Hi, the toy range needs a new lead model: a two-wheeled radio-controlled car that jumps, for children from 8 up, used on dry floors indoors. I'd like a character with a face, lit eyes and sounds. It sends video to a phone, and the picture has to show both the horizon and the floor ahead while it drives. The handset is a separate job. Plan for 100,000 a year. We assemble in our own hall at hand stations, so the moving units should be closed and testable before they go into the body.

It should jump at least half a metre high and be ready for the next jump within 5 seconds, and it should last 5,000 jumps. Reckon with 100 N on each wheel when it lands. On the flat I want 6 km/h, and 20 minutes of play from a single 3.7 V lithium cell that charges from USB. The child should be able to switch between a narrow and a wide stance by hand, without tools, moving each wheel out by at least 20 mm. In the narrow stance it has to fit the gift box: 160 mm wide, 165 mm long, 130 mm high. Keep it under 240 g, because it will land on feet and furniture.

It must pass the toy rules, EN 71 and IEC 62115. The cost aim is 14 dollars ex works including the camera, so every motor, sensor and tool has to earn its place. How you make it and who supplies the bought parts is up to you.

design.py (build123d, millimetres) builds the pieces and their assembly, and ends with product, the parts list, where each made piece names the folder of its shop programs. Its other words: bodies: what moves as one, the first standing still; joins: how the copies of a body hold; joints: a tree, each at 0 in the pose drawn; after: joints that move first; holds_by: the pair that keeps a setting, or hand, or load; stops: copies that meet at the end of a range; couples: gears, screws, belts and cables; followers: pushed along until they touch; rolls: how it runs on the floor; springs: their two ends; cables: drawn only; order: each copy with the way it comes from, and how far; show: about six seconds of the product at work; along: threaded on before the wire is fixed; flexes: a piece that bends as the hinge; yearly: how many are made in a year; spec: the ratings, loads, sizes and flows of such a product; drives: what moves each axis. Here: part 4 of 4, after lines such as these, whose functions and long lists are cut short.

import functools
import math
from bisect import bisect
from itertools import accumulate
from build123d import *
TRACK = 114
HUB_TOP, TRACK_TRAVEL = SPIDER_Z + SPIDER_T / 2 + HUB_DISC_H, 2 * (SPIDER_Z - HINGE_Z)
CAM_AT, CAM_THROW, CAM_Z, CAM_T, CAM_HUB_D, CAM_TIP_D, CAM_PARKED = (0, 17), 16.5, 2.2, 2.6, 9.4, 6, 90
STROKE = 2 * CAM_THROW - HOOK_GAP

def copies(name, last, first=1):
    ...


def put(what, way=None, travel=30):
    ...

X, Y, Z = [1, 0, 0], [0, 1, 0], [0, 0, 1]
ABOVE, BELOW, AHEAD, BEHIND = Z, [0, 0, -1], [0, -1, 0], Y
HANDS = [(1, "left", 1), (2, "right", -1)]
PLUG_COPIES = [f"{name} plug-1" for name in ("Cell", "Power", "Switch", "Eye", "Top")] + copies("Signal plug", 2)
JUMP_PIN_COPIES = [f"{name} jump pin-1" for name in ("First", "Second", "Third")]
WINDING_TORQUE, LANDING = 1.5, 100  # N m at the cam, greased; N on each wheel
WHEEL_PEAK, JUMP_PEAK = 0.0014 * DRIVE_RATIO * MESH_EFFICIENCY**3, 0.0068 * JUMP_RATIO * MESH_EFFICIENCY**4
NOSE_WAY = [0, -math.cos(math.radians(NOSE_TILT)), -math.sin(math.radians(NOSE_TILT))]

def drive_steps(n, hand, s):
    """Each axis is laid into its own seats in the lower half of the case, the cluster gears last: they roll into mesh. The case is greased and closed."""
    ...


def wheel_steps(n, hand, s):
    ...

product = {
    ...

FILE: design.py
    "order": [
        put("Lower shell-1"), put("Cell tape-1", BELOW), put("Cell-1", BELOW), put("Skid-1", BELOW), put(copies("Skid screw", 3), BELOW),
        {"group": "jump unit", "steps": [
            put("Frame base-1"), put(JUMP_PIN_COPIES, BELOW),
            *(step for n, hand, _ in HANDS for step in ({"group": f"{hand} rod", "steps": [put(f"Guide rod-{n}"), put(f"Buffer-{n}", BEHIND, 60)]}, put(f"@{hand} rod", ABOVE))),
            put(["Jump motor-1", "Jump rotor-1"], ABOVE), put("Frame cover-1", ABOVE, 40), put(copies("Frame screw", 2), ABOVE),
            {"group": "cam", "steps": [put("Cam-1"), put("Cam shaft-1", BELOW), put("Roller-1", ABOVE), put("Roller pin-1", ABOVE)]}, put("@cam", ABOVE, 45),
            *(put(f"{name}-1", BELOW) for name in ("Jump pinion", "First jump gear", "Cam gear", "Cam washer", "Cam screw", "Second jump gear", "Third jump gear", "Gear pan")), put(copies("Pan screw", 3), BELOW),
            *(step for n in (1, 2) for step in (put(f"Spring-{n}", AHEAD, 70), put(f"Spring seat-{n}", AHEAD), put(f"Seat pin-{n}", ABOVE))),
            put(["Limit switch-1", "Switch leaves-1"], ABOVE), put("Foot-1", BEHIND), put(copies("Rod screw", 2), ABOVE),
            {"group": "link", "steps": [put("Hook plate-1"), put("Link-1", ABOVE)]}, put("@link", ABOVE), put("Link screw-1", ABOVE), put("Link rail-1", ABOVE), put(copies("Rail screw", 2), ABOVE), put("Foot pad-1", BELOW)]},
        put("@jump unit", ABOVE, 50), put(copies("Mount screw", 4), ABOVE),
        *(step for hand in HANDS for step in drive_steps(*hand)),
        {"group": "board", "steps": [put("Main board-1"), put(PLUG_COPIES, ABOVE)]},
        put("@board", ABOVE), put(copies("Board screw", 4), ABOVE),
        {"group": "face", "steps": [put("Face shell-1"), put(["Left eye-1", "Right eye-1"], BEHIND), put(copies("Eye lamp", 2), BEHIND),
                                    {"group": "nose", "steps": [put("Nose bezel-1"), put("Nose lens-1", [-v for v in NOSE_WAY])]}, put("@nose", NOSE_WAY)]},
        put("@face", AHEAD), put(copies("Face screw", 2), ABOVE),
        {"group": "top", "steps": [put("Upper shell-1"), put("Speaker-1", BELOW, 50),
                                   put(["Power switch-1", "Power knob-1"], ABOVE), put("Charge socket-1", ABOVE), put("Dome-1", ABOVE),
                                   put("Camera-1", BELOW, 50), put(copies("Dome screw", 2), BELOW, 50)]},
        put("@top", ABOVE, 50), put(copies("Upper screw", 4), ABOVE),
        *(step for hand in HANDS for step in wheel_steps(*hand)),
    ],
    # The body is tail-heavy, as its jump needs: it stands and drives on both tyres and the pad, 28 degrees nose up, and is level only while the wheels' torque holds it so.
    "show": [{"light": True, "seconds": 0.4}, {"move": {"roll": 250}, "seconds": 1.5}, {"move": {"jump cam": CAM_PARKED + 175}, "seconds": 2, "steady": True},
             {"move": {"jump cam": 360}, "seconds": 0.6, "steady": True}, {"move": {"left track": TRACK_TRAVEL, "right track": TRACK_TRAVEL}, "seconds": 0.5},
             {"move": {"roll": 0}, "seconds": 1.2}, {"move": {"left track": 0, "right track": 0}, "seconds": 0.4}],
    "spec": {"grams": 209, "size": [153, 149, 115], "volts": 3.7, "run_hours": 0.33,
             "work": [{"drive": "jump cam", "by": "motor", "out": "jump", "travel": STROKE, "rated": round(1000 * JUMP_PEAK)}],
             "loads": [{"joint": "jump cam", "newton_metres": WINDING_TORQUE},
                       *({"on": f"Tyre-{n}", "newtons": LANDING, "way": Z, "at": [s * TRACK / 2, 0, 0]} for n, _, s in HANDS)]},
}
